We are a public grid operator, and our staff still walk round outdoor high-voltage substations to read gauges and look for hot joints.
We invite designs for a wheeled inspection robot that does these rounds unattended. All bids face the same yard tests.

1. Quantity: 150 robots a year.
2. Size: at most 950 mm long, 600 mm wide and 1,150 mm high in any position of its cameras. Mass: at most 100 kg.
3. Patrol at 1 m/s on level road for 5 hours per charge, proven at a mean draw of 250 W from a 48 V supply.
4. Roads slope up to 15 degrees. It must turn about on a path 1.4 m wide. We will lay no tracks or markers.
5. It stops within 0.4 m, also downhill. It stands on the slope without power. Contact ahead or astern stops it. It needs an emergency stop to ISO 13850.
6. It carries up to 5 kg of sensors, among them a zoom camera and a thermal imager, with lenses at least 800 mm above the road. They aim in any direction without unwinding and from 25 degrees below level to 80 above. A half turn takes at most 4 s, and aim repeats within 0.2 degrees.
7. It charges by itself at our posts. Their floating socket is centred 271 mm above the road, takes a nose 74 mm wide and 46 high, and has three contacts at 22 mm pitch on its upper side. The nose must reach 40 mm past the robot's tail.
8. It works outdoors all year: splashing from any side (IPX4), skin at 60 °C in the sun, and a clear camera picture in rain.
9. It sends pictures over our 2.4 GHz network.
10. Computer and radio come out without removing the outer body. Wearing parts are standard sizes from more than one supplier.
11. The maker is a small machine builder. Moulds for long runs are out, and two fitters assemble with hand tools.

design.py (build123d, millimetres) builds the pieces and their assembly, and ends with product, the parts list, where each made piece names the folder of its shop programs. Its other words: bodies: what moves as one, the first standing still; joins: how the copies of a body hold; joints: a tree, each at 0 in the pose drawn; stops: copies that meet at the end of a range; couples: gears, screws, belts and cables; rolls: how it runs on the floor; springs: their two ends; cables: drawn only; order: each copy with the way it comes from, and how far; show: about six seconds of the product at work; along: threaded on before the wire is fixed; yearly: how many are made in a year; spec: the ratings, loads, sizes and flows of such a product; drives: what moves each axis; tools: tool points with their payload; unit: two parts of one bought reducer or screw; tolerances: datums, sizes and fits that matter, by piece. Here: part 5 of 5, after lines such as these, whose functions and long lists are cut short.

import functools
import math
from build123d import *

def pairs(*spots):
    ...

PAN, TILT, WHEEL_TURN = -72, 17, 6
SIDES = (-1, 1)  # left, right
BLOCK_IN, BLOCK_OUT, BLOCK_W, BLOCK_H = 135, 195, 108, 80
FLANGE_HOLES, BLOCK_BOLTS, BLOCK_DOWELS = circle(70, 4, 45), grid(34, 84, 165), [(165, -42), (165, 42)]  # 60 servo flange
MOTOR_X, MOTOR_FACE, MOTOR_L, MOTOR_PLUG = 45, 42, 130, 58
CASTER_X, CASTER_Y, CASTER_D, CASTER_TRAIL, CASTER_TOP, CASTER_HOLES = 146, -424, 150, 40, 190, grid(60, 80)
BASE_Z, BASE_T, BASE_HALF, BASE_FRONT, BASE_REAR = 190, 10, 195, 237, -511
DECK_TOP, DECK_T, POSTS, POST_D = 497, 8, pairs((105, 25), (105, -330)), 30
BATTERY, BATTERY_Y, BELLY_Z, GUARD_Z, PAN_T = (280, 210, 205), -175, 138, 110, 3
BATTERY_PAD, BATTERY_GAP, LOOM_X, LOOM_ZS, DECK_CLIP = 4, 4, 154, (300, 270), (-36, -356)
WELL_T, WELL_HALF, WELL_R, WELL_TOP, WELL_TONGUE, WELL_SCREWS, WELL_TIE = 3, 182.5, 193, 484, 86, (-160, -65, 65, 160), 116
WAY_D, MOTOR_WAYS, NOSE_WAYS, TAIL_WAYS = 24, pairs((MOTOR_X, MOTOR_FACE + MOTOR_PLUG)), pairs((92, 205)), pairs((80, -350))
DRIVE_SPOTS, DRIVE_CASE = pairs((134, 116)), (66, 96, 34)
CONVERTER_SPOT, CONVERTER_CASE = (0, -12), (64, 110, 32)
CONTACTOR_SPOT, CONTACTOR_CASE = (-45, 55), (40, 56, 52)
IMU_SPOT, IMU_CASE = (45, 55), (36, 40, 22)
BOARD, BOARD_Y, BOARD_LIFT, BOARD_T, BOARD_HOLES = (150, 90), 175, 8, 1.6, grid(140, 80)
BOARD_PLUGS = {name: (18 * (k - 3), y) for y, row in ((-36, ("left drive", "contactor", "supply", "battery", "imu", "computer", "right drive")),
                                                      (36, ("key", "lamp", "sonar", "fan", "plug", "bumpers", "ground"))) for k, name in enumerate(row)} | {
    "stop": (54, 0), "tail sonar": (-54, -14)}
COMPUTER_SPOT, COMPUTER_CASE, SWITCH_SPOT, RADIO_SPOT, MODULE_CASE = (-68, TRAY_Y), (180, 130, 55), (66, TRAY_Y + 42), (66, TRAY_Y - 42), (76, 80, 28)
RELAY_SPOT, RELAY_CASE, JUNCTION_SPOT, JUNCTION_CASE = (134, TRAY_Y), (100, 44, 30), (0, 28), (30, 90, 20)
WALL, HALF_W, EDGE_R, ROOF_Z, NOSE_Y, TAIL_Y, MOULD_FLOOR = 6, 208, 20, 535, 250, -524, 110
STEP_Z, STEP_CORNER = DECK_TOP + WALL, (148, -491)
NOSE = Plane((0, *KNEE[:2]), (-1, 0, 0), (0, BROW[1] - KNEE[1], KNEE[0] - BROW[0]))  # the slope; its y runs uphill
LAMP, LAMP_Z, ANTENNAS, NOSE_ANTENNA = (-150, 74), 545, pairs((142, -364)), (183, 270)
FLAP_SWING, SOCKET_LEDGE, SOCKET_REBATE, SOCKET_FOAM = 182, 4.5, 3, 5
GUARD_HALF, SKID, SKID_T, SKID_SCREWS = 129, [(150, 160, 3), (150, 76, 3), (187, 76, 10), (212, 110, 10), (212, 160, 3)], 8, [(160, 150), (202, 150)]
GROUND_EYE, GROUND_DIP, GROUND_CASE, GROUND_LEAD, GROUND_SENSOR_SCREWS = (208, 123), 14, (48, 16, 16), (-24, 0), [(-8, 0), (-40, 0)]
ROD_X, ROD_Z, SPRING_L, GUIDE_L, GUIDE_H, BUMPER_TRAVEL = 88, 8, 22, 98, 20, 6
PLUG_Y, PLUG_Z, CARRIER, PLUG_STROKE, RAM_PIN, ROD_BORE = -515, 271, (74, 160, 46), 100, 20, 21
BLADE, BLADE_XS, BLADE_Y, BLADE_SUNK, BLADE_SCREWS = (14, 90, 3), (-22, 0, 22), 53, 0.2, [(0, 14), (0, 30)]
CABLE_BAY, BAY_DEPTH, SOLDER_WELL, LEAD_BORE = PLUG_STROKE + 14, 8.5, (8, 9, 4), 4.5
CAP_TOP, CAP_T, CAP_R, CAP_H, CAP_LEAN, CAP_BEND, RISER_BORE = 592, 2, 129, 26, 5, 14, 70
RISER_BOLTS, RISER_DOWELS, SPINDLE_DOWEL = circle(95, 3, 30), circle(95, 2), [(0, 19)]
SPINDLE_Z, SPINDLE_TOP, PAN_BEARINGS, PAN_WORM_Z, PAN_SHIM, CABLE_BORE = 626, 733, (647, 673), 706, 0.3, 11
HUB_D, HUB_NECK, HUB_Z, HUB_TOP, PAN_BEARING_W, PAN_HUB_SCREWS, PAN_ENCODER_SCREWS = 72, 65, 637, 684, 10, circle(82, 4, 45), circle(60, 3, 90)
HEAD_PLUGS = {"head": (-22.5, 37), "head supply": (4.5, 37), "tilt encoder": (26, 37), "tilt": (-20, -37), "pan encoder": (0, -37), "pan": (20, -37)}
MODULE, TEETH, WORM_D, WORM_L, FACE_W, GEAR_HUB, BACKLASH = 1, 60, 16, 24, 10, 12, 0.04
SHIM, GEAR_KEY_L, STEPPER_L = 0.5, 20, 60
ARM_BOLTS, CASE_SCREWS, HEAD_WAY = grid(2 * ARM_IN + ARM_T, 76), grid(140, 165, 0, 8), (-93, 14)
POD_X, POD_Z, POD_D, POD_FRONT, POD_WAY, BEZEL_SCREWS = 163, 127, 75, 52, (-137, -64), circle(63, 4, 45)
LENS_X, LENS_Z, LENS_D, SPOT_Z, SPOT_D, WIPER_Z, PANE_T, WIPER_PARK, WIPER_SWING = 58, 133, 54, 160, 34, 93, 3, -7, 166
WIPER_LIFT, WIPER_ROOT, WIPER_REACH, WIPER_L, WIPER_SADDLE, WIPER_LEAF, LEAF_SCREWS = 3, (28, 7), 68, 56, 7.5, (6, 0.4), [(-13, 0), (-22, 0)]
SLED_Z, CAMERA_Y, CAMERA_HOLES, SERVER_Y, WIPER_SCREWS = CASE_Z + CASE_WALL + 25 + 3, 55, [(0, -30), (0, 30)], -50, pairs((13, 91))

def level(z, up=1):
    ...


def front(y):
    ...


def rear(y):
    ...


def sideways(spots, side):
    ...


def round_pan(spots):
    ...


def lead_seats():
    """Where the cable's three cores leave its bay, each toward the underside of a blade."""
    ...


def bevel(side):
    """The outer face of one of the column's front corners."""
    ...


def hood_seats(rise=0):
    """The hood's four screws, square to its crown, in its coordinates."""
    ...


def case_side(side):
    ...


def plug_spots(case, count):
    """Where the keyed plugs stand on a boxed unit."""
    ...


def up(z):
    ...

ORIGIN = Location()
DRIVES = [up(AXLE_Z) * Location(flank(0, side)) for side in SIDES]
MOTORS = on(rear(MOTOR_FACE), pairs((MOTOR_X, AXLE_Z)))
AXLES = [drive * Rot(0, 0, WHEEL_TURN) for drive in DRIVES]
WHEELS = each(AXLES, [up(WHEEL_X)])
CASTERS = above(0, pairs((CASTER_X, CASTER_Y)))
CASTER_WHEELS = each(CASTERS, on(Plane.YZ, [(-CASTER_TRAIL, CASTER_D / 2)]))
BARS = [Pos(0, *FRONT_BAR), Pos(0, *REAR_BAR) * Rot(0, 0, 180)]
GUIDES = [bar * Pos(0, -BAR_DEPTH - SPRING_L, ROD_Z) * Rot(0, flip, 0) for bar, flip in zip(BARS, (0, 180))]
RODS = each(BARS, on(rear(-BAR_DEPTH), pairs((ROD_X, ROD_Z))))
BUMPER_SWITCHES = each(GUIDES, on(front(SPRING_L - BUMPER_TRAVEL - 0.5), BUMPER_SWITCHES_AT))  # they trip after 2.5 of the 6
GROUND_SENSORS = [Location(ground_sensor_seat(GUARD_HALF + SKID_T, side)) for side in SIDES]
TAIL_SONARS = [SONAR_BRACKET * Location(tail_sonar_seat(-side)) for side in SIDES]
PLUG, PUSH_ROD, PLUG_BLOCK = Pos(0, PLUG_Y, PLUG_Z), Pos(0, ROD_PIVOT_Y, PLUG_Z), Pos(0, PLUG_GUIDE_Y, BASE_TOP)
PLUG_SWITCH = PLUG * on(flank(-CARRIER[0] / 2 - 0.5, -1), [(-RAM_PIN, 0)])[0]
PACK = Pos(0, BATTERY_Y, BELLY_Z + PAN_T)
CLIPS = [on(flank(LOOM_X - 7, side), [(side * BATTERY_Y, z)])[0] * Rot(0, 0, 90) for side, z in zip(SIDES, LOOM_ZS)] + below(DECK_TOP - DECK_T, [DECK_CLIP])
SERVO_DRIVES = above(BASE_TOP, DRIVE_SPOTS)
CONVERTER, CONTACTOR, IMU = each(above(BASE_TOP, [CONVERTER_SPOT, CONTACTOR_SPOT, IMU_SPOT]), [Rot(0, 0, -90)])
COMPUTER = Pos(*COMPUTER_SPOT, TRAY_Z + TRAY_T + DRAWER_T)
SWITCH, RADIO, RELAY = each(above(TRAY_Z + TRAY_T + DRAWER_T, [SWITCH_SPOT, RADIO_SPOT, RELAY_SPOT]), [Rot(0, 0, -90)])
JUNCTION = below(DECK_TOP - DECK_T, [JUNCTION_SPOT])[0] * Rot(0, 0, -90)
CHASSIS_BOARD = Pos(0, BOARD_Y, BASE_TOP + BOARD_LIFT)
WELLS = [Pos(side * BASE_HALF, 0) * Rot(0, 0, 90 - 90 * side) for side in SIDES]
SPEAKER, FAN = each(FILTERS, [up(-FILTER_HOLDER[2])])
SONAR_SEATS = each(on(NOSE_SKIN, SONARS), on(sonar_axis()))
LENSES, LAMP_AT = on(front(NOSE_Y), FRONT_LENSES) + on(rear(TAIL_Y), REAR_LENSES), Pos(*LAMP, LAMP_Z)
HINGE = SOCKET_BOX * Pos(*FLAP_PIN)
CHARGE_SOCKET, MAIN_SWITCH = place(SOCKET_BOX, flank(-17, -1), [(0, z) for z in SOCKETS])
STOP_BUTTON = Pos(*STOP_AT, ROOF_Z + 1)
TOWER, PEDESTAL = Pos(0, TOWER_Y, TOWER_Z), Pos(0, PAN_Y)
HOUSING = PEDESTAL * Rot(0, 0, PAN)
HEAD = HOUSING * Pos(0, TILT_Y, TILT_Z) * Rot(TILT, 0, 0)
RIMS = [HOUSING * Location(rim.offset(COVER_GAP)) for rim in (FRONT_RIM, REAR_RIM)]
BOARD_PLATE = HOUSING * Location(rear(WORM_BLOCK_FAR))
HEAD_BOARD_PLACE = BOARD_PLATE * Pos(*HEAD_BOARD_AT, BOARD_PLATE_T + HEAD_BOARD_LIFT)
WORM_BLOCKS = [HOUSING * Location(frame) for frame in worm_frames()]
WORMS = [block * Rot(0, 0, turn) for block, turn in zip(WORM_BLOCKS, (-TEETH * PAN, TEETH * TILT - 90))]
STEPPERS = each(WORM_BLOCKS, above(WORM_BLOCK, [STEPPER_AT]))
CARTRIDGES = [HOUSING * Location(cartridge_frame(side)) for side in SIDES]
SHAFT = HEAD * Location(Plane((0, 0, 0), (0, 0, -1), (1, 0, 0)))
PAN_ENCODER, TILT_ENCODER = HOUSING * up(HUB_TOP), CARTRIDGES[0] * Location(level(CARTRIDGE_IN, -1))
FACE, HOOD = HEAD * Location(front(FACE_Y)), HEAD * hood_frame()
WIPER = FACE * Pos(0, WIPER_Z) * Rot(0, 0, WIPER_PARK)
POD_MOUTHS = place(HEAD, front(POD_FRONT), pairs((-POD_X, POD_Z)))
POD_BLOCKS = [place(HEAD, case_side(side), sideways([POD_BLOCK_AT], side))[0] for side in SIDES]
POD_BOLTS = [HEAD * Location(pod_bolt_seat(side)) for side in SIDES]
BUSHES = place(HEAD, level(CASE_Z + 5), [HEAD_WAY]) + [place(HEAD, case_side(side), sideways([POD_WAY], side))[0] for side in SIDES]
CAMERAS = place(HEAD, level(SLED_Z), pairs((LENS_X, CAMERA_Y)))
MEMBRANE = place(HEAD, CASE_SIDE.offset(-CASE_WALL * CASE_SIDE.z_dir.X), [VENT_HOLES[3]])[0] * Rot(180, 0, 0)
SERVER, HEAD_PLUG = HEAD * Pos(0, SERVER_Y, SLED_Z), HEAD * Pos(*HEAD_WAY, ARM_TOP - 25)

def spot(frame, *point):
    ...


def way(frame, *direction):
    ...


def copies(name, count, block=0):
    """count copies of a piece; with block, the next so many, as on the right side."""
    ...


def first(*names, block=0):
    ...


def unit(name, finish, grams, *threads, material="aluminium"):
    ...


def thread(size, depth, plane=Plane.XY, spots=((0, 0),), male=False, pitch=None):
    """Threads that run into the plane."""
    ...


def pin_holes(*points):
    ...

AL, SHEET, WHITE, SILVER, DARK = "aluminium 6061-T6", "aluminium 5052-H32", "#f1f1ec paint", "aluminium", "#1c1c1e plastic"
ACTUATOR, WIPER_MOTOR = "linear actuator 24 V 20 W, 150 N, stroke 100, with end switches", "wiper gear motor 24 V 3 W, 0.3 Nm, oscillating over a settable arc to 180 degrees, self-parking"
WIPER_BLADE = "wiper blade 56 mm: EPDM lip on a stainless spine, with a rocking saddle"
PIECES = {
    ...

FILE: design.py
    "Germanium window": unit("germanium window 54 x 3, with a hard carbon coat outside", "#23202b plastic", 37, material="germanium"),
    "Camera window": unit("coated glass window 54 x 3", "clear", 17, material="glass"),
    "Lamp window": unit("glass window 34 x 3", "clear", 7, material="glass"),
    "Spot lamp": unit("LED spot lamp 24 V 3 W", SILVER, 35),
    "Flood lamp": unit("sealed LED lamp 52 mm, 24 V 5 W", "#c9cdd2 plastic", 95),
    "Microphone": unit("weatherproof microphone 52 mm, 12 V", "#8b8e92 plastic", 70),
    "Wiper motor": unit(WIPER_MOTOR, "zinc steel", 95, material="steel"),
    "Wiper shaft": unit(WIPER_MOTOR, "stainless steel", 5, material="stainless steel"),
    "Wiper blade": unit(WIPER_BLADE, "stainless steel", 4, thread(2.5, 5.2, level(WIPER_SADDLE)), material="stainless steel"),
    "Wiper rubber": unit(WIPER_BLADE, "black rubber", 0.3, material="rubber EPDM"),
}


def hinge(name, parent, body, frame, axis=(0, 0, 1), **more):
    return {"name": name, "type": "hinge", "on": parent, "moves": body, "at": list(spot(frame, 0, 0, 0)), "axis": way(frame, *axis), **more}


def slide(name, frame, axis, travel, **more):
    return {**hinge(name, "base", name, frame, axis, range=[0, travel], **more), "type": "slide"}


HANDS, ENDS, AXES = ("left", "right"), ("front bumper", "rear bumper"), ("pan", "tilt")
BODIES = {
    "base": ["Base plate-1"],
    **{f"{hand} wheel": first("Axle", "Axle spacer", "Axle nut", "Reducer key", "Reducer output", "Wheel key", "Wheel", "Tyre", "End washer", "Wheel bolt", "Hub cap", block=k)
       + copies("Axle bearing inner", 2, k) + copies("Hub cap screw", 4, k) for k, hand in enumerate(HANDS)},
    **{f"{hand} rotor": first("Drive motor rotor", "Reducer input", block=k) for k, hand in enumerate(HANDS)},
    **{f"{hand} fork": first("Caster fork", block=k) for k, hand in enumerate(HANDS)},
    **{f"{hand} caster": first("Caster wheel", "Caster tyre", block=k) for k, hand in enumerate(HANDS)},
    **{end: first("Bumper bar", block=k) + first(("Front hoop", "Rear hoop")[k]) + copies("Hoop screw", 2, k) + copies("Bumper rod", 2, k) for k, end in enumerate(ENDS)},
    "plug": first("Plug carrier", "Ram pin", "Push rod ram") + copies("Contact blade", 3) + copies("Blade screw", 6) + copies("Wire seal", 3),
    "flap": ["Flap-1"],

    "housing": first("Housing", "Pan hub", "Pan seal", "Pan encoder", "Tilt encoder", "Front cover", "Rear cover", "Front gasket", "Rear gasket", "Head board",
                     "Board plate", "Cable tie", "Slip ring rotor") + [copy for name, count in (
        ("Pan bearing outer", 2), ("Pan hub screw", 4), ("Encoder screw", 6), ("Cover screw", 8), ("Head board screw", 4), ("Worm block", 2), ("Worm shim", 2), ("Worm block screw", 4),
        ("Worm bearing outer", 4), ("Motor plate", 2), ("Motor plate screw", 6), ("Stepper", 2), ("Stepper screw", 8), ("Belt", 2), ("Cartridge", 2), ("Cartridge screw", 6),
        ("Tilt bearing outer", 2), ("Tilt seal", 2), ("Blanking screw", 2), ("Worm block dowel", 2), ("Board plate screw", 2), ("Head board standoff", 4)) for copy in copies(name, count)],
    **{f"{axis} worm": first("Worm", "Worm bearing shim", "Worm pulley", "Pulley screw", block=k) + copies("Worm bearing inner", 2, k) for k, axis in enumerate(AXES)},
    **{f"{axis} rotor": first("Stepper rotor", "Motor pulley", block=k) + first("Pulley screw", block=k + 2) for k, axis in enumerate(AXES)},
    "head": first("Worm wheel", "Worm wheel key", block=1) + copies("Blanking screw", 6)[2:] + first(
        "Tilt shaft", "Tilt spacer", "Tilt shim", "Tilt encoder ring", "Cradle", "Camera case", "Sled", "Thermal imager", "Zoom camera", "Video server", "Face gasket", "Face", "Mask tape", "Window mask",
        "Germanium window", "Camera window", "Lamp window", "Spot lamp", "Wiper motor", "Hood", "Left pod", "Right pod", "Microphone", "Flood lamp",
        "Worm wheel screw", "Shaft grommet", "Head plug", "Vent membrane", "Wiper seal") + [copy for name, count in (
            ("Tilt bearing inner", 2), ("Arm key", 2), ("Arm", 2), ("Arm set screw", 2), ("Arm cover", 2), ("Arm cover screw", 2), ("Arm cover top screw", 4),
            ("Cradle screw", 4), ("Case screw", 4),
            ("Sled pillar", 6), ("Sled screw", 6), ("Pillar screw", 2), ("Camera screw", 6), ("Face screw", 4), ("Wiper motor screw", 2), ("Hood spacer", 4), ("Hood front screw", 2),
            ("Hood rear screw", 2), ("Pod block", 2), ("Pod insert", 2), ("Pod screw", 4), ("Pod bolt", 2),
            ("Cable bush", 3), ("Bezel insert", 8), ("Bezel", 2), ("Bezel screw", 8)) for copy in copies(name, count)],
    "wiper": first("Wiper shaft", "Wiper arm", "Wiper set screw", "Wiper leaf", "Wiper blade", "Wiper rubber") + copies("Wiper leaf screw", 3),
}


def fitted(name, count, into, kind, hosts=1):
    """The copies of a piece, shared out evenly among so many hosts."""
    return [[copy, f"{into}-{k * hosts // count + 1}", kind] for k, copy in enumerate(copies(name, count))]


JOINS = [
    *fitted("Axle bearing inner", 4, "Axle", "press", 2), *fitted("Axle seal", 2, "Axle cap", "press", 2), *fitted("Tyre", 2, "Wheel", "glue", 2),
    *fitted("Caster tyre", 2, "Caster wheel", "glue", 2),  # vulcanised on by the caster's maker
    *fitted("Ram pin", 1, "Plug carrier", "press"), *fitted("Flap pin", 2, "Socket box", "press"), *fitted("Bracket nut", 4, "Scanner bracket", "press"),
    *fitted("Hatch insert", 12, "Shell", "stake"), *fitted("Nose insert", 4, "Shell", "stake"), *fitted("Hatch collar", 2, "Hatch", "glue", 2), *fitted("Hatch gasket", 2, "Hatch collar", "glue", 2),
    *fitted("Nose collar", 1, "Nose panel", "glue"), *fitted("Nose gasket", 1, "Nose collar", "glue"), *fitted("Grip", 2, "Hatch", "glue", 2), ["Grip-3", "Nose panel-1", "glue"],
    *fitted("Sonar holder", 4, "Nose panel", "glue"), *fitted("Sonar", 4, "Sonar holder", "glue", 4),
    *fitted("Ram pin", 1, "Push rod ram", "press"), *fitted("Pan bearing outer", 2, "Pan hub", "glue"),
    *fitted("Pan bearing inner", 2, "Spindle", "press"), *fitted("Pan seal", 1, "Pan hub", "press"), *fitted("Worm bearing inner", 4, "Worm", "press", 2),
    *fitted("Tilt bearing inner", 2, "Tilt shaft", "press"), *fitted("Tilt seal", 2, "Cartridge", "press", 2), *fitted("Tilt encoder ring", 1, "Tilt shaft", "glue"),
    *fitted("Head plug", 1, "Arm", "glue"), *fitted("Cable bush", 3, "Camera case", "press"),
    *fitted("Battery pad", 1, "Battery strap", "glue"), *fitted("Cable clip", 2, "Battery strap", "glue"), ["Cable clip-3", "Deck-1", "glue"],
    *fitted("Tower grommet", 1, "Tower foot", "press"), *fitted("Shaft grommet", 1, "Tilt shaft", "press"), *fitted("Vent membrane", 1, "Camera case", "glue"),
    *[[copy, "Face-1", "glue"] for copy in first("Mask tape", "Germanium window", "Camera window", "Lamp window", "Spot lamp")], *fitted("Window mask", 1, "Mask tape", "glue"),
    *[[copy, f"{hand.title()} pod-1", "press"] for k, hand in enumerate(HANDS) for copy in first("Pod insert", block=k) + copies("Bezel insert", 4, k)],
    *[[copy, "Base plate-1", "glue"] for copy in first("Nose seal", "Tail seal", "Battery seal")],
    *fitted("Motor grommet", 2, "Base plate", "press"), *fitted("Sensor grommet", 4, "Base plate", "press"), *fitted("Guide nut", 4, "Motor guard", "press"),
    *fitted("Well seal", 2, "Wheel well", "glue", 2), *fitted("Filter mat", 2, "Filter holder", "snap", 2), *fitted("Floor drain", 2, "Base plate", "press"),
    *fitted("Recess seal", 1, "Tail recess", "glue"), *fitted("Plug wiper", 1, "Tail recess", "glue"), *fitted("Tower panel", 1, "Tower column", "glue"),
    *fitted("Block dowel", 2, "Axle block", "press", 2), *fitted("Riser dowel", 2, "Riser", "press"), *fitted("Spindle dowel", 1, "Pan foot", "press"),
    *fitted("Block diamond pin", 2, "Axle block", "press", 2), *fitted("Riser diamond pin", 2, "Riser", "press"),
    *fitted("Worm block dowel", 2, "Housing", "press"), *fitted("Head board standoff", 4, "Board plate", "press"), *fitted("Wire seal", 3, "Plug carrier", "press"),
    *fitted("Lamp base seal", 1, "Lamp base", "glue"), *fitted("Cable tie", 1, "Board plate", "tie"),
    *fitted("Drawer nut", 2, "Tray", "press"), *fitted("Drawer stud", 2, "Tray", "press"),
]

# ---------------------------------------------------------------- order of assembly

# Screws in metal that have no locknut go in with medium thread locker, which also seals those that pass through the housing and the camera case.
# The flanges of the pan hub and of both cartridges, the wheel wells' feet and the contact blades are bedded in sealant. Both worm meshes and their bearings are packed with
# polyglycol gear grease, which the sealed housing keeps in, and both boards are conformally coated. These films are not drawn
UP, DOWN, AHEAD, ASTERN = [0, 0, 1], [0, 0, -1], [0, 1, 0], [0, -1, 0]


def put(names, side=None, travel=40, **more):
    return {"put": [names] if isinstance(names, str) else names} | ({"from": side, "travel": travel} if side else {}) | more


def along(names, frame, travel=40, sense=1):
    """It comes in along the frame's z."""
    return put(names, way(frame, 0, 0, sense), travel)


def group(name, steps, side=None, travel=40, **more):
    return [{"group": name, "steps": steps}, put("@" + name, side, travel, **more)]


def rings(name, k):
    return first(f"{name} inner", f"{name} outer", block=k)


def drive_steps(k):
    out, back, one = way(DRIVES[k], 0, 0, 1), way(DRIVES[k], 0, 0, -1), lambda *names: first(*names, block=k)
    shaft = [put(one("Axle")), put(rings("Axle bearing", 2 * k + 1), back, 100), put(one("Axle spacer"), back, 80), put(rings("Axle bearing", 2 * k), back, 70),
             put(one("Axle nut"), back, 50), put(one("Reducer key", "Wheel key"), way(AXLES[k], 1, 0, 0), 20)]
    steps = [put(one("Axle block")), put(one("Block dowel", "Block diamond pin"), UP), *group(f"axle {k}", shaft, out, 100),
             *group(f"axle cap {k}", [put(one("Axle cap")), put(one("Axle seal"), out, 15)], out, 65),
             put(one("Reducer", "Reducer output", "Reducer input"), back, 45), put(copies("Reducer screw", 4, k), out, 90),
             put(one("Drive motor", "Drive motor rotor"), AHEAD, 40), put(copies("Motor screw", 4, k), AHEAD, 145)]
    return group(f"drive {k}", steps, DOWN, 90)


def wheel_steps(k):
    out, one = way(DRIVES[k], 0, 0, 1), lambda *names: first(*names, block=k)
    return [*group(f"wheel {k}", [put(one("Wheel")), along(one("Tyre"), DRIVES[k], 70, -1)], out, 80), put(one("End washer"), out), put(one("Wheel bolt"), out),
            put(one("Hub cap"), out), put(copies("Hub cap screw", 4, k), out)]


def bumper_steps(k):
    inward = way(BARS[k], 0, -1, 0)
    guide_steps = [put(first("Bumper guide", block=k)), put(copies("Proximity switch", 2, k), inward, 70), put(copies("Switch nut", 2, k), way(BARS[k], 0, 1, 0))]
    return [put(first("Bumper bar", block=k)), put(first(("Front hoop", "Rear hoop")[k]), UP), put(copies("Hoop screw", 2, k), DOWN, 55), put(copies("Bumper spring", 2, k), inward, 70),
            *group(f"guide {k}", guide_steps, inward, 70), put(copies("Bumper rod", 2, k), inward, 150)]


def well_steps(k):
    out, inward, screws = way(WELLS[k], 1, 0, 0), way(WELLS[k], -1, 0, 0), copies("Well screw", len(WELL_SCREWS) + 1, k)
    steps = [put(first("Wheel well", block=k)), put(first("Well seal", block=k), out), put(first("Filter holder", block=k), inward), put(first(("Speaker", "Fan")[k]), inward),
             put(copies("Fan screw", 4, k), inward, 50)]
    return [*group(f"well {k}", steps, out, 110), put(screws[:-1], out), put(screws[-1], UP)]


def hatch_steps(k):
    out = [SIDES[k], 0, 0]
    steps = [put(first("Hatch", block=k)), *[put(first(name, block=k), [-SIDES[k], 0, 0]) for name in ("Hatch collar", "Hatch gasket")], put(first("Grip", block=k), out)]
    filter_way = [[0, -160, 0], [60 * v for v in out]]  # a filter is changed the same way
    return [put(first("Filter mat", block=k), path=filter_way), *group(f"hatch {k}", steps, out, 80), put(copies("Panel washer", 6, k), out), put(copies("Hatch screw", 6, k), out)]


def worm_steps(k):
    frame, one = WORM_BLOCKS[k], lambda *names: first(*names, block=k)
    shaft = [put(one("Worm")), along(rings("Worm bearing", 2 * k), frame, 15, -1), along(one("Worm bearing shim"), frame, 35), along(rings("Worm bearing", 2 * k + 1), frame, 35)]
    steps = [put(one("Worm block")), *group(f"worm {k}", shaft, way(frame, 0, 0, 1), 70),
             along(one("Motor plate"), frame, 30), along(copies("Motor plate screw", 3, k), frame, 30),
             along(one("Stepper", "Stepper rotor"), frame, 90, -1), along(copies("Stepper screw", 4, k), frame, 30), along(one("Worm pulley", "Motor pulley"), frame, 30),
             put(one("Pulley screw"), way(WORMS[k], 1, 0, 0), 12), put(first("Pulley screw", block=k + 2), way(STEPPERS[k], 1, 0, 0), 12), put(one("Belt"), in_place="threaded"),
             put(one("Worm shim"), way(frame, 1, 0, 0))]
    lifted = [[0, 0, 6], [130 * v for v in way(frame, 0, 0, 1)]]  # over the cover screws' corner, and over the pan wheel
    onto_dowels = [[7 * v for v in way(frame, -1, 0, 0)]] * (k == 0)
    return [*group(f"worm drive {k}", steps, path=onto_dowels + lifted), put(copies("Worm block screw", 2, k), way(frame, 1, 0, 0))]


def cartridge_steps(k):
    frame, one = CARTRIDGES[k], lambda *names: first(*names, block=k)
    steps = [put(one("Cartridge")), along(one("Tilt seal"), frame, 30, -1), along(rings("Tilt bearing", k), frame, 25, -1)]
    encoder = [along(first("Tilt encoder", "Tilt encoder ring"), TILT_ENCODER), along(copies("Encoder screw", 3, 1), TILT_ENCODER)]
    return [*group(f"cartridge {k}", steps + encoder * (k == 0), way(frame, 0, 0, 1), 55), along(copies("Cartridge screw", 3, k), frame)]


def pod_steps(k):
    mouth, block, bolt, one = POD_MOUTHS[k], POD_BLOCKS[k], POD_BOLTS[k], lambda *names: first(*names, block=k)
    pod = [put(f"{HANDS[k].title()} pod-1"), along(one("Pod insert"), bolt, 70), along(copies("Bezel insert", 4, k), mouth)]
    return [along(one("Pod block"), block), along(copies("Pod screw", 2, k), block, 60), along(copies("Blanking screw", 2, k + 1), block), *group(f"pod {k}", pod, way(block, 0, 0, 1), 60),
            along(one("Pod bolt"), bolt, 85), along(first(("Microphone", "Flood lamp")[k]), mouth, 50), along(one("Bezel"), mouth), along(copies("Bezel screw", 4, k), mouth)]


def case_steps():
    ahead, top, under = way(HEAD, 0, 1, 0), way(HEAD, 0, 0, 1), way(HEAD, 0, 0, -1)
    sled = [put("Sled-1"), put(copies("Sled pillar", 6), under), put(copies("Sled screw", 6), top), put(first("Thermal imager", "Zoom camera", "Video server"), top),
            put(copies("Camera screw", 6), under)]
    wiper = [put("Wiper arm-1"), along("Wiper leaf-1", FACE, 10), along(first("Wiper blade", "Wiper rubber"), FACE, 10, -1), along(copies("Wiper leaf screw", 3), FACE, 10)]
    face = [put("Face-1"), along("Wiper seal-1", FACE, 30, -1), along(first("Wiper motor", "Wiper shaft"), FACE, 40, -1), along(copies("Wiper motor screw", 2), FACE, 50, -1), along("Spot lamp-1", FACE, 50, -1),
            along(first("Germanium window", "Camera window", "Lamp window"), FACE), along("Mask tape-1", FACE), along("Window mask-1", FACE), along("Face gasket-1", FACE, 50, -1),
            *group("wiper arm", wiper, ahead), put("Wiper set screw-1", way(WIPER, 1, 0, 0), 12)]
    bushes = [along(copy, at, 10, sense) for copy, at, sense in zip(copies("Cable bush", 3), BUSHES, (-1, 1, 1))]
    return [put("Camera case-1"), *bushes, put("Vent membrane-1", path=[[20 * v for v in way(MEMBRANE, 0, 0, 1)], [90 * v for v in ahead]]),
            *pod_steps(0), *pod_steps(1), *group("sled", sled, ahead, 230), put(copies("Pillar screw", 2), under), *group("face", face, ahead, 60), put(copies("Face screw", 4), under),
            put(copies("Hood spacer", 4), top), put("Hood-1", top), *[along(copy, HOOD * seat) for copy, seat in zip(copies("Hood front screw", 2) + copies("Hood rear screw", 2), hood_seats())]]


def pan_tilt_steps():
    """The throated wheels come to their worms from the side, and the shafts are pushed through them. The head is built on its own riser.
    The pan wheel's shim is picked to bring its throat level with the dowelled worm. All leads are plugged into the head board before the covers go on."""
    top, under, left, right = way(HEAD, 0, 0, 1), way(HEAD, 0, 0, -1), way(HEAD, -1, 0, 0), way(HEAD, 1, 0, 0)
    in_front = [110 * v for v in way(HOUSING, 0, 1, 0)]
    hub = [put("Pan hub-1"), put(rings("Pan bearing", 0), DOWN), put("Pan seal-1", DOWN), put("Pan spacer-1", UP), put(rings("Pan bearing", 1), UP), put("Spindle-1", DOWN, 110),
           put(first("Pan encoder", "Pan encoder ring"), UP, 60), put(copies("Encoder screw", 3), UP), put("Pan shim-1", UP), put("Worm wheel key-1", [1, 0, 0])]
    foot = [put("Riser-1"), *[put(first("Riser dowel", "Riser diamond pin", block=k), end) for k, end in enumerate((DOWN, UP))], put("Pedestal cap-1", UP), put("Pan foot-1", UP),
            put(copies("Foot bolt", 4) + ["Spindle dowel-1"], UP, 45)]
    plate = [put("Board plate-1"), along(copies("Head board standoff", 4), BOARD_PLATE, 15, -1)]
    board = [*group("board plate", plate, way(BOARD_PLATE, 0, 0, 1)), along(copies("Board plate screw", 2), BOARD_PLATE),
             along("Head board-1", BOARD_PLATE), along(copies("Head board screw", 4), BOARD_PLATE), put("Cable tie-1", in_place="tied")]
    return [put("Housing-1"), put(copies("Blanking screw", 2), right), put(copies("Worm block dowel", 2), left), *worm_steps(0), put("Worm wheel-1", path=[[11 * v for v in right], in_front]),
            *group("pan hub", hub, DOWN, 110), put(copies("Pan hub screw", 4), DOWN), put("Spindle nut-1", UP), *worm_steps(1), put("Worm wheel-2", path=[[0, 0, 9], in_front]),
            *group("tilt shaft", [put("Tilt shaft-1"), put("Worm wheel key-2", under), put("Shaft grommet-1", left)], left, 200),
            put("Tilt spacer-1", right, 70), put("Tilt shim-1", right, 45), *cartridge_steps(0), *cartridge_steps(1), put("Worm wheel screw-1", way(HEAD, 0, 1, 0)),
            *[step for k, out in enumerate((left, right)) for step in (put(first("Arm key", block=k), out, 20), put(first("Arm", block=k), out), put(first("Arm set screw", block=k), under))],
            *group("pan foot", foot, DOWN), put(copies("Spindle screw", 4), DOWN, 150), put(first("Slip ring", "Slip ring rotor"), DOWN, 150), put(copies("Slip ring screw", 2), DOWN, 120),
            *board, along("Front gasket-1", RIMS[0]), along("Front cover-1", RIMS[0]), along(copies("Cover screw", 4), RIMS[0], 50),
            along("Rear gasket-1", RIMS[1]), along("Rear cover-1", RIMS[1]), along(copies("Cover screw", 4, 1), RIMS[1], 50),
            put("Cradle-1", top), put(copies("Cradle screw", 4), top), *group("camera case", case_steps(), top),
            *[put(copies("Case screw", 2, k), path=[[18 * v for v in under], [90 * v for v in way(HEAD, 0, sense, 0)]]) for k, sense in enumerate(SIDES)],
            put("Head plug-1", left), *[step for k, out in enumerate((left, right)) for step in (
                put(first("Arm cover", block=k), out), put(first("Arm cover screw", block=k), out), put(copies("Arm cover top screw", 2, k), out))]]


def plug_steps():
    carrier = [put("Plug carrier-1"), put(copies("Contact blade", 3), UP), put(copies("Blade screw", 6), UP), put(copies("Wire seal", 3), AHEAD, 60),
               put(first("Push rod", "Push rod ram"), AHEAD, 160), put("Ram pin-1", [1, 0, 0], 80)]
    return [put(copies("Rod bracket", 2), UP), put(copies("Rod bracket screw", 4), UP), *group("plug", carrier, UP, 110), put("Rod bolt-1", [1, 0, 0], 62), put("Rod nut-1", [-1, 0, 0], 20),
            put("Plug guide cap-1", UP), put(copies("Plug cap screw", 4), UP), put("Proximity switch-5", [1, 0, 0], 50), put("Switch nut-5", [1, 0, 0])]


def deck_steps():
    tray = [put("Tray-1"), put(copies("Drawer stud", 2), UP), put(copies("Drawer nut", 2), [1, 0, 0], 10)]
    return [put("Deck-1"), put(copies("Isolator", 4) + first("Junction box") + ["Cable clip-3"], DOWN), put(copies("Junction screw", 2), DOWN),
            *group("tray", tray, DOWN), put(copies("Tray screw", 4), DOWN, 100)]


def drawer_steps():
    """It is drawn out the same way, with its top plugs off, to change a unit."""
    drawer = [put("Drawer-1"), put(first("Computer", "Network switch", "Radio", "Safety relay"), UP), put(copies("Module screw", 8), DOWN)]
    return [*group("drawer", drawer, [-1, 0, 0], 400), put(copies("Drawer screw", 2), [-1, 0, 0], 60)]


def lens_steps(k):
    return [along(copies("Red lens", 2, k), LENSES[2 * k]), *[along(copies(name, 2, k), LENSES[2 * k], 15, -1) for name in ("Lens washer", "Lens nut")]]


def shell_steps():
    left, slope = [-1, 0, 0], list(NOSE.z_dir)
    box = [put("Socket box-1"), put(first("Charge socket", "Main switch"), left, 50), put(copies("Panel nut", 2), [1, 0, 0]), put("Socket gasket-1", [1, 0, 0], 60)]
    lamp = [put("Lamp base-1"), put("Lamp base seal-1", DOWN), put("Lamp seal-1", UP), put("Status lamp-1", UP), put("Lamp washer-1", DOWN), put("Lamp nut-1", DOWN)]
    return [put("Shell-1"), put(copies("Hatch insert", 6), left, 80), put(copies("Hatch insert", 6, 1), [1, 0, 0], 80), put(copies("Nose insert", 2), slope),
            put(copies("Nose insert", 2, 1), AHEAD), *lens_steps(1), put("Stop collar-1", UP), put("Stop button-1", UP, 50), put("Stop nut-1", DOWN),
            *group("lamp", lamp, UP), put(copies("Lamp base screw", 2), DOWN), put(copies("Antenna", 2) + copies("Shell sleeve", 4), UP), put("Nose antenna-1", [1, 0, 0]),
            *[step for name in ("Antenna washer", "Antenna nut") for step in (put(copies(name, 2), DOWN), put(f"{name}-3", left))],
            *group("socket box", box, left, 70), put(copies("Socket box screw", 2), left), put("Flap-1", left), put("Flap pin-1", DOWN), put("Flap pin-2", UP)]


def nose_steps():
    slope = list(NOSE.z_dir)
    panel = [put("Nose panel-1"), put("Nose collar-1", list(-NOSE.z_dir)), put("Nose gasket-1", list(-NOSE.z_dir)),
             put(copies("Sonar holder", 4) + ["Grip-3"], slope), put(copies("Sonar", 4), AHEAD, 60)]
    return [*group("nose panel", panel, slope, 70), put(copies("Panel washer", 2, 6), slope), put(copies("Nose screw", 2), slope),
            put(copies("Panel washer", 2, 7), AHEAD, 12), put(copies("Nose screw", 2, 1), AHEAD, 12)]


def tower_steps():
    sides = [[side, 0, 0] for side in SIDES]
    bracket = [put("Scanner bracket-1"), *[put(copies("Bracket nut", 2, k), sides[1 - k], 10) for k in range(2)], put("Scanner-1", ASTERN), put(copies("Scanner screw", 4), AHEAD)]
    return [put("Tower gasket-1", UP), put("Tower foot-1", UP), put(copies("Tower sleeve", 4) + ["Tower grommet-1"], UP),
            *group("column", [put("Tower column-1"), put("Tower panel-1", AHEAD)], UP),
            put(copies("Tower washer", 4), UP, 340), put(copies("Tower bolt", 4), UP, 340), *group("scanner", bracket, UP, 140),
            *[put(copies("Bracket screw", 2, k), out, 20) for k, out in enumerate(sides)], put("Visor-1", path=[[0, -0.1, 7], [0, -100, 0]]),
            *[put(copies("Visor screw", 2, k), out, 20) for k, out in enumerate(sides)], put("Tower cap-1", UP, 150),
            *[put(copies("Tower cap screw", 2, k), list(bevel(side).z_dir), 20) for k, side in enumerate(SIDES)]]


def guard_steps():
    sensors = [step for k, at in enumerate(GROUND_SENSORS) for step in (
        along(first("Skid", block=k), at), along(copies("Skid screw", 2, k), at, 40, -1), along(first("Ground sensor", block=k), at), along(copies("Ground sensor screw", 2, k), at, 40, -1))]
    return [put("Motor guard-1"), put(copies("Guide nut", 4), DOWN), *sensors,
            *group("front bumper", bumper_steps(0), AHEAD, 120), put(copies("Guide washer", 4), UP), put(copies("Guide screw", 4), UP)]


def tail_sonar_steps():
    sonars = [step for k, at in enumerate(TAIL_SONARS) for step in (along(first("Tail sonar", block=k), at), along(first("Tail sonar nut", block=k), at, 26, -1))]
    return group("tail sonars", [put("Sonar bracket-1"), *sonars], DOWN)


ORDER = [
    put("Base plate-1"), put(copies("Post", 4) + ["Plug guide-1"], UP), put(copies("Post bolt", 4) + copies("Plug guide screw", 2), DOWN),
    put(first("Nose seal", "Tail seal", "Battery seal") + copies("Motor grommet", 2) + copies("Sensor grommet", 4) + copies("Floor drain", 2), UP, 20),
    *drive_steps(0), *drive_steps(1), put(copies("Block bolt", 8), UP),
    *[put(first("Caster plate", "Caster fork", "Caster wheel", "Caster tyre", block=k), DOWN) for k in range(2)],
    *[put(copies("Caster bolt", 2, k), path=[[0, 0, -16.3], [0, 45 * SIDES[k % 2], 0]]) for k in range(4)],
    *plug_steps(), *group("strap", [put("Battery strap-1"), put("Battery pad-1", DOWN, 180), *[along(f"Cable clip-{k + 1}", CLIPS[k]) for k in range(2)]], UP, 180),
    put(copies("Strap screw", 2), UP),
    put(copies("Servo drive", 2) + first("Converter", "Contactor", "Inertial unit") + copies("Board standoff", 4), UP, 60), put(copies("Unit screw", 10), UP),
    put("Chassis board-1", UP), put(copies("Chassis board screw", 4), UP),
    *group("deck", deck_steps(), UP, 130), put(copies("Deck screw", 4) + copies("Shell standoff", 4), UP), *well_steps(0), *well_steps(1),
    *group("shell", shell_steps(), UP, 450), put(copies("Shell screw", 4), UP), *lens_steps(0),
    *group("tail recess", [put("Tail recess-1"), put(first("Recess seal", "Plug wiper"), AHEAD)], ASTERN), put(copies("Recess screw", 4), ASTERN),
    # The head's three bolts are driven, and its lead is plugged in, through the nose and the battery's opening
    *tower_steps(), put("Red ring-1", UP), *group("pan-tilt head", pan_tilt_steps(), UP, 110),
    put(copies("Riser bolt", 2), path=[[0, 0, -60], [0, 320, 0]]), put("Riser bolt-3", DOWN, 400),
    *drawer_steps(), *hatch_steps(0), *hatch_steps(1), *nose_steps(), *group("motor guard", guard_steps(), DOWN, 130), put(copies("Pan screw", 4, 1), DOWN, 90),
    *group("rear bumper", bumper_steps(1), DOWN, 60), *tail_sonar_steps(), put(copies("Guide screw", 4, 1), DOWN),
    *wheel_steps(0), *wheel_steps(1),
    # The battery goes in last, from below, and is changed the same way with the robot on stands
    *group("battery", [put("Battery pan-1"), put("Battery-1", UP, 60)], DOWN, 280), put(copies("Pan screw", 4), DOWN, 90),
]

# ---------------------------------------------------------------- cables


def cable(d, *stops):
    """stops: corners, each rounded to 3.3 diameters where there is room; a body's name hands the corners after it to that body."""
    body, corners, through = "base", [], []
    for stop in stops:
        if isinstance(stop, str):
            body = stop
        else:
            corners.append((body, Vector(stop)))
    legs = [b - a for (_, a), (_, b) in zip(corners, corners[1:])]
    for k, ((body, point), u, v) in enumerate(zip(corners, legs[:1] + legs, legs + legs[-1:])):
        room = min(u.length * (0.95 if k == 1 else 0.495), v.length * (0.95 if k == len(legs) - 1 else 0.495))
        run = min(3.3 * d * math.tan(math.radians(u.get_angle(v)) / 2), room)
        for leg, sense in ((u, -1), (v, 1))[run < 0.01:]:
            through.append([body, [round(c, 2) for c in point + leg.normalized() * run * sense], [round(c, 4) for c in leg.normalized()]])
    return {"d": d, "finish": "black rubber", "through": through}


def socket(frame, at, face, lead):
    """A plug's mouth, and a corner so far straight out from it."""
    return [spot(frame, *at, face), spot(frame, *at, face + lead)]


def port(frame, case, count, k, lead):
    return socket(frame, plug_spots(case, count)[k], case[2] + 6, lead)


def header(name, lead):
    frame, at = (CHASSIS_BOARD, BOARD_PLUGS[name]) if name in BOARD_PLUGS else (HEAD_BOARD_PLACE, HEAD_PLUGS[name])
    return socket(frame, at, BOARD_T + 7, lead)


def terminal(face, x, lead):
    """On the battery's front or rear."""
    return socket(PACK * Location(face(0)), (x, BATTERY[2] - (35 if face is front else 25)), BATTERY[1] / 2 - 8, lead + 18)


def link(d, start, *rest, body="base"):
    """From one socket, by some corners, to another."""
    return cable(d, body, *start, *rest[:-1], *rest[-1][::-1])


def within(frame, *points):
    return [spot(frame, *point) for point in points]


converter, contactor = functools.partial(port, CONVERTER, CONVERTER_CASE, 5), functools.partial(port, CONTACTOR, CONTACTOR_CASE, 4)
computer, switch, radio = (functools.partial(port, *unit_at) for unit_at in ((COMPUTER, COMPUTER_CASE, 5), (SWITCH, MODULE_CASE, 5), (RADIO, MODULE_CASE, 4)))
server = lambda x, y, lead=14: socket(SERVER, (x, y), 30, lead)
relay, junction = functools.partial(port, RELAY, RELAY_CASE, 3), functools.partial(port, JUNCTION, JUNCTION_CASE, 5)
ground_lead = lambda k: socket(GROUND_SENSORS[k], GROUND_LEAD, -SKID_T - PAN_T, -12)
LEAD_Z = lead_seats()[1][0][1]
LEFT_LOOM, RIGHT_LOOM = ([(side * LOOM_X, y, z) for y in (start, -298)] for side, start, z in zip(SIDES, (60, 185), LOOM_ZS))

# Rails
#   The key switch behind the flap works the battery's remote on-off, which makes every outlet live or dead.
#   48 V, 30 A fused: battery -> contactor -> both servo drives (15 A peak each) -> drive motors, their brakes and encoders, by one hybrid cable each.
#   48 V, 10 A fused: battery -> converter. 54.6 V, 10 A: plug blades and charge socket -> a charge port each, which is dead until a charger answers on it.
#   24 V, 10 A: converter -> chassis board (3 A), computer (3 A), junction box, slip ring and head (5 A), and switch (2 A), which feeds radio and scanner by passive PoE.
#   24 V for the head's motors, 4 A: junction box -> safety relay -> junction box -> two ways of the slip ring -> both stepper drivers and the wiper.
#   5 V and 3.3 V, 0.5 A: on each board. 12 V, 2 A: video server -> cameras and microphone.
# Loads and inputs
#   Chassis board: contactor coil, fan and status lamp by MOSFETs; push rod by an H-bridge; drives, battery, inertial unit, both ground sensors, sonars and computer by CAN.
#   The stop button opens both channels of the safety relay; no program takes part. Three instant contacts cut pan, tilt and wiper, cut the push rod's H-bridge, and
#   drop the drives' quick-stop line, which carries nothing else. After 0.6 s the delayed contact opens the contactor and the brakes fall.
#   The ground sensors see a trench 700 and a 30 kerb 580 ahead of the axle; with 50 ms to react it stands after 330, before the skids get there.
#   Each bumper's two switches lie in series and work both drives' limit input for that direction only, so the robot stops and can back away.
#   Four sonars ahead and two low ones astern slow it to 0.1 m/s within 0.6 m of anything, or to 0.02 on slopes beyond 3 degrees. It reverses no faster, and turns on the spot at 10 degrees a second,
#   which is 0.1 m/s at the tail; from that, on the level, it stops in 3 of the 3.5 mm that a bar has left.
#   Head board, on the computer's second CAN port: pan and tilt steppers by two TMC2660 (2.1 A), both ring encoders by SSI; it passes both 24 V rails and
#   Ethernet on to the video server, which works the wiper motor, spot lamp and flood lamp by its relays.
#   The speaker hangs on the computer's audio output.
# The slip ring's lead ends in one plug at the junction box. The two leads inside the head pass their shafts with bare crimped contacts, which then latch
# into their plugs; the camera case parts from its lead at the plug under the left arm's cover.
CABLES = [
    link(8, terminal(front, 58, 30), contactor(1, 53)),
    *[link(7, contactor(3 * k, 32), port(SERVO_DRIVES[k], DRIVE_CASE, 3, 0, 50)) for k in range(2)],
    *[link(9, port(SERVO_DRIVES[k], DRIVE_CASE, 3, 1, 33), socket(MOTORS[k] * Location(front(0)), (0, -MOTOR_PLUG), 38, 85)) for k in range(2)],
    *[link(4, port(SERVO_DRIVES[k], DRIVE_CASE, 3, 2, 16), header(f"{hand} drive", 40)) for k, hand in enumerate(HANDS)],
    link(6, terminal(front, 0, 35), converter(2, 30)),
    link(6, converter(1, 68), header("supply", 90)),
    link(7, socket(PEDESTAL, (0, 0), CAP_TOP - 6, -150), junction(2, 27)),
    link(5, converter(0, 30), (-70, 14, 310), (-70, 28, 400), junction(4, 40)),
    link(4, converter(3, 30), (48, 14, 310), (58, 6, 432), switch(3, 25)),
    link(3, computer(3, 14), (-24, -150, 448), (-24, -20, 440), junction(3, 23)),
    link(4, relay(0, 36), (90, -140, 445), (16, -60, 445), junction(1, 18)),
    link(3, contactor(2, 18), header("contactor", 70)),
    link(4, terminal(front, -40, 25), header("battery", 110)),
    link(4, port(IMU, IMU_CASE, 1, 0, 25), header("imu", 36)),
    link(6, converter(4, 30), (70, 14, 310), (70, 14, 470), (20, -100, 470), computer(4, 30)),
    link(4, header("computer", 130), (22, 12, 420), (22, 12, 460), (22, -170, 460), computer(2, 30)),
    link(5, computer(1, 17), switch(0, 42)),
    link(5, switch(4, 22), radio(3, 22)),
    link(5, switch(2, 56), (20, -320, 470), socket(TOWER, (0, 0), 162, -225)),
    link(5, switch(1, 22), (42, -20, 429), junction(0, 24)),
    *[link(3, radio(k, 34), (side * 138, -288, 450), socket(ORIGIN, ANTENNAS[k], STEP_Z - 16, -32)) for k, side in enumerate(SIDES)],
    link(3, radio(2, 12), (72, -140, 419), (80, 60, 412), (165, 165, 320), socket(Location(Plane.YZ), NOSE_ANTENNA, HALF_W - 12, -25)),
    link(3, computer(0, 14), (-158, -200, 448), (-158, -105, 445), socket(SPEAKER, (0, 0), -40, -20)),
    link(4, header("key", 36), socket(MAIN_SWITCH, (0, 0), -24, -25)),
    link(4, header("stop", 130), (30, 5, 420), (30, 5, 456), (84, -124, 456), relay(1, 47)),
    link(4, relay(2, 20), socket(STOP_BUTTON, (0, 0), -42, -20)),
    link(6, socket(CHARGE_SOCKET, (0, 0), -18, -60), (-113, 195, 305), *LEFT_LOOM, terminal(rear, -60, 27)),
    link(3, header("lamp", 85), socket(LAMP_AT, (0, 0), -30, -45)),
    *[link(3, header("sonar", 60), (0, 150, 310), socket(seat, (0, 0), -34, -22)) for seat in SONAR_SEATS],
    link(3, header("fan", 80), socket(FAN, (40, -30), -25, -20)),
    link(5, header("plug", 53), *RIGHT_LOOM, (70, -304, 250), socket(PUSH_ROD * Location(Plane.YZ), (-40, -30), 20, 25)),
    link(3, header("plug", 53), *RIGHT_LOOM, socket(PLUG_SWITCH, (0, 0), -56, -30)),
    link(3, header("bumpers", 30), (*NOSE_WAYS[1], 247), (*NOSE_WAYS[1], 152), (32, 181, 152), socket(BUMPER_SWITCHES[0], (0, 0), -56, -14)),
    link(3, header("bumpers", 53), *RIGHT_LOOM, (80, -304, 260), (*TAIL_WAYS[1], 245), (*TAIL_WAYS[1], 176), socket(BUMPER_SWITCHES[2], (0, 0), -56, -30)),
    *[link(3, *[socket(at, (0, 0), -56, -12) for at in BUMPER_SWITCHES[k:k + 2]]) for k in (0, 2)],
    link(3, header("ground", 45), (*NOSE_WAYS[0], 262), (*NOSE_WAYS[0], 165), ground_lead(0)),
    link(3, ground_lead(0), (-100, 190, 168), (100, 190, 168), ground_lead(1)),
    link(3, header("tail sonar", 100), *LEFT_LOOM, (-80, -304, 260), (*TAIL_WAYS[0], 245), (*TAIL_WAYS[0], 160), (-20, -400, 152), socket(TAIL_SONARS[0], (0, 0), -30, -12)),
    link(3, *[socket(at, (0, 0), -30, -12) for at in TAIL_SONARS]),
    # It hangs from a clip over the middle of the stroke; its three cores pass their seals and are soldered under the blades' ends
    cable(6, *terminal(rear, 0, 35), (DECK_CLIP[0], -318, 400), *within(CLIPS[2], (0, 38, 7), (0, -26, 7)),
          "plug", *within(PLUG, (0, CARRIER[1] + 23, 65), (0, CARRIER[1] + 23, LEAD_Z), (0, CARRIER[1] - 3, LEAD_Z))),
    *[cable(3, "plug", *within(PLUG, *[(u, y, LEAD_Z) for u, y in ((0, CARRIER[1] - 3), (0, CARRIER[1] - 10), (x, CABLE_BAY + 8), (x, BLADE_Y + BLADE[1] / 2 - 6))])) for x in BLADE_XS],
    # The head board's leads turn round its edges, which leaves each plug free to be pulled once the rear cover is off
    link(4, socket(HOUSING, (0, 0), CAP_TOP + 47, 102), *within(HOUSING, (-26, 0, 741), (-24, -32, 741), (-19.5, -32, 778), (-19.5, -66.8, 778)), header("head supply", 12.7), body="housing"),
    link(3, header("pan", 10), *within(HOUSING, (-18, -64, 695), (-72, -62, 686)), socket(STEPPERS[0], (17, 14), -STEPPER_L, -10), body="housing"),
    link(3, header("tilt", 10), *within(HOUSING, (-44, -64.5, 659), (-24, -52, 663), (8, -44, 663), (20, -34, 671)), socket(STEPPERS[1], (-21, -12), -8, 0)[:1], body="housing"),
    link(3, header("pan encoder", 10), *within(HOUSING, (-24, -64, 652), (-20, -36.8, 652), (-20, -36.8, HUB_TOP + 5)), within(HOUSING, (-15.6, -28.5, HUB_TOP + 5)), body="housing"),
    link(3, header("tilt encoder", 10), *within(HOUSING, (2, -65, 773), (2, -44, 770), (-34, -44, 770), (-44, -22, 778)), within(HOUSING, (-58, -22, 778)), body="housing"),
    cable(4, "housing", *header("head", 12.7), *within(HOUSING, (-46.5, -66.8, 778), (-42, -40, 784), (-4, -26, 790), (-4, 16, 790)), "head",
          *within(HEAD, (-8, 27, 0), (-46, 0, 0), (-107, 0, 0), (-106, 14, 17), (*HEAD_WAY, 30)), spot(HEAD_PLUG, 0, 0, 0)),
    cable(4, "head", spot(HEAD_PLUG, 0, 0, 22), *within(HEAD, (*HEAD_WAY, 112), (-78, -45, 120), (-50, -45, 120))),
    *[link(3, server(side * 40, -10), socket(CAMERAS[k] * Location(rear(0)), (0, LENS_Z - SLED_Z), length / 2 + 6, 14), body="head") for k, (side, length) in enumerate(zip(SIDES, (80, 100)))],

    link(3, server(-6, 15), socket(FACE, (0, WIPER_Z + 24), -48, -25), body="head"),
    link(3, server(6, 15, 27), socket(FACE, (0, SPOT_Z), -26, -25), body="head"),
    *[link(4, server(side * 42, 18), spot(HEAD, side * 80, -16, 147), *socket(HEAD * Location(case_side(side)), sideways([POD_WAY], side)[0], 20, -34)[::-1],
           socket(POD_MOUTHS[k], (0, 0), -36, -14), body="head") for k, side in enumerate(SIDES)],
]

product = {
    "name": "Substation inspection robot",
    "yearly": 150,
    "pieces": PIECES,
    "bodies": BODIES,
    "joins": JOINS,
    "joints": [
        *[joint for k, hand in enumerate(HANDS) for joint in (
            hinge(f"{hand} wheel", "base", f"{hand} wheel", WHEELS[k], (0, 0, -SIDES[k])), hinge(f"{hand} rotor", "base", f"{hand} rotor", MOTORS[k]),
            hinge(f"{hand} swivel", "base", f"{hand} fork", CASTERS[k] * up(CASTER_TOP - 13)), hinge(f"{hand} caster", f"{hand} fork", f"{hand} caster", CASTER_WHEELS[k], (0, 0, -1)))],
        *[slide(end, guide, (0, -1, 0), BUMPER_TRAVEL) for end, guide in zip(ENDS, GUIDES)],
        slide("plug", PLUG, (0, -1, 0), PLUG_STROKE),
        hinge("flap", "base", "flap", HINGE, (0, 0, -1), range=[0, FLAP_SWING], holds_by=["Flap pin-1", "Flap-1"]),
        hinge("pan", "base", "housing", PEDESTAL * up(PAN_BEARINGS[1])),
        hinge("tilt", "housing", "head", SHAFT, range=[-30 - TILT, 90 - TILT]),
        *[joint for k, axis in enumerate(AXES) for joint in (hinge(f"{axis} worm", "housing", f"{axis} worm", WORMS[k]), hinge(f"{axis} rotor", "housing", f"{axis} rotor", STEPPERS[k]))],
        hinge("wiper", "head", "wiper", WIPER, (0, 0, -1), range=[0, WIPER_SWING]),
    ],
    "stops": [
        *[stop for k, end in enumerate(ENDS) for stop in ({"joint": end, "at": 0, "between": [f"Bumper rod-{2 * k + 1}", f"Bumper guide-{k + 1}"]},
                                                          {"joint": end, "at": BUMPER_TRAVEL, "between": first("Bumper bar", "Bumper guide", block=k)})],
        *[{"joint": "plug", "at": at, "between": ["Push rod ram-1", "Push rod-1"]} for at in (0, PLUG_STROKE)],
        *[{"joint": "flap", "at": at, "between": ["Flap-1", "Socket box-1"]} for at in (0, FLAP_SWING)],
    ],
    "couples": [
        *[{"follows": f"{hand} rotor", "drive": f"{hand} wheel", "ratio": 40 * SIDES[k], "between": first("Reducer input", "Reducer output", block=k), "unit": True} for k, hand in enumerate(HANDS)],
        *[couple for k, axis in enumerate(AXES) for couple in (
            {"follows": f"{axis} worm", "drive": axis, "ratio": TEETH * SIDES[k], "between": first("Worm", "Worm wheel", block=k)},
            {"follows": f"{axis} rotor", "drive": f"{axis} worm", "between": first("Motor pulley", "Worm pulley", block=k), "belt": f"Belt-{k + 1}"})],
    ],
    "springs": [{"copy": f"Bumper spring-{k + 1}", "from": [ENDS[k // 2], list(spot(rod_at, 0, 0, 0))], "to": ["base", list(spot(rod_at, 0, 0, SPRING_L))]} for k, rod_at in enumerate(RODS)],
    "rolls": {"along": AHEAD, "wheels": [[f"{hand} {joint}", f"{piece}-{k + 1}"] for joint, piece in (("wheel", "Tyre"), ("caster", "Caster tyre")) for k, hand in enumerate(HANDS)]},
    "drives": [
        # 0.64 Nm, 1.9 at peak, through 40:1 at 88 %; the peak is limited to what the reducer bears
        *[{"joint": f"{hand} wheel", "by": first("Drive motor", "Drive motor rotor", block=k), "rated": 22, "peak": 45, "speed": 450, "brake": True} for k, hand in enumerate(HANDS)],
        # 2:1 and 60:1 at 42 %; at 2.1 A the stepper pulls out at 0.22 Nm at 1200 rpm (11 at the axis) and 0.43 at 600 (22), and the worms lock.
        # At the peak the throated wheel sees 320 MPa of the 425 that its bronze bears, and a worm's bearing 0.2 of its static rating
        {"joint": "pan", "by": ["Stepper-1", "Stepper rotor-1"], "rated": 8, "peak": 22, "speed": 60},
        {"joint": "tilt", "by": ["Stepper-2", "Stepper rotor-2"], "rated": 17.5, "peak": 22, "speed": 30},
        {"joint": "wiper", "by": ["Wiper motor-1", "Wiper shaft-1"], "rated": 0.3, "peak": 0.6, "speed": 120},
        {"joint": "plug", "by": ["Push rod-1", "Push rod ram-1"], "rated": 150, "peak": 200, "speed": 15},
    ],
    "tools": [{"on": "Sled-1", "at": list(spot(HEAD, 0, CAMERA_Y, LENS_Z)), "payload_kg": 5}],
    "tolerances": {
        "Base plate": pin_holes(*[(x, y, BASE_T / 2) for x, y in pairs(*BLOCK_DOWELS)]),
        "Axle block": pin_holes(*[(y, BLOCK_H / 2 - 6, x) for x, y in BLOCK_DOWELS]),
        "Deck": pin_holes(*[(x, y, DECK_T / 2) for x, y in round_pan(RISER_DOWELS)]),
        "Riser": pin_holes(*[(x, y, z) for x, y in RISER_DOWELS for z in (6, CAP_TOP - CAP_T - DECK_TOP - 6)]),
    },
    "cables": CABLES,
    "order": ORDER,
    "show": [
        {"move": {"roll": 500, "pan": -PAN, "tilt": -TILT}, "seconds": 1.5},
        {"move": {"pan": 130, "tilt": 55}, "seconds": 1.5},
        {"move": {"wiper": WIPER_SWING}, "seconds": 1},
        {"move": {"wiper": 0, "pan": -20, "tilt": -40}, "seconds": 1.4},
        {"move": {"roll": 0, "pan": 0, "tilt": 0}, "seconds": 1.2},
        {"move": {"plug": PLUG_STROKE}, "seconds": 0.8},
    ],
    "spec": {"grams": 91000, "volts": 48, "watts": 250, "run_hours": 5},
}
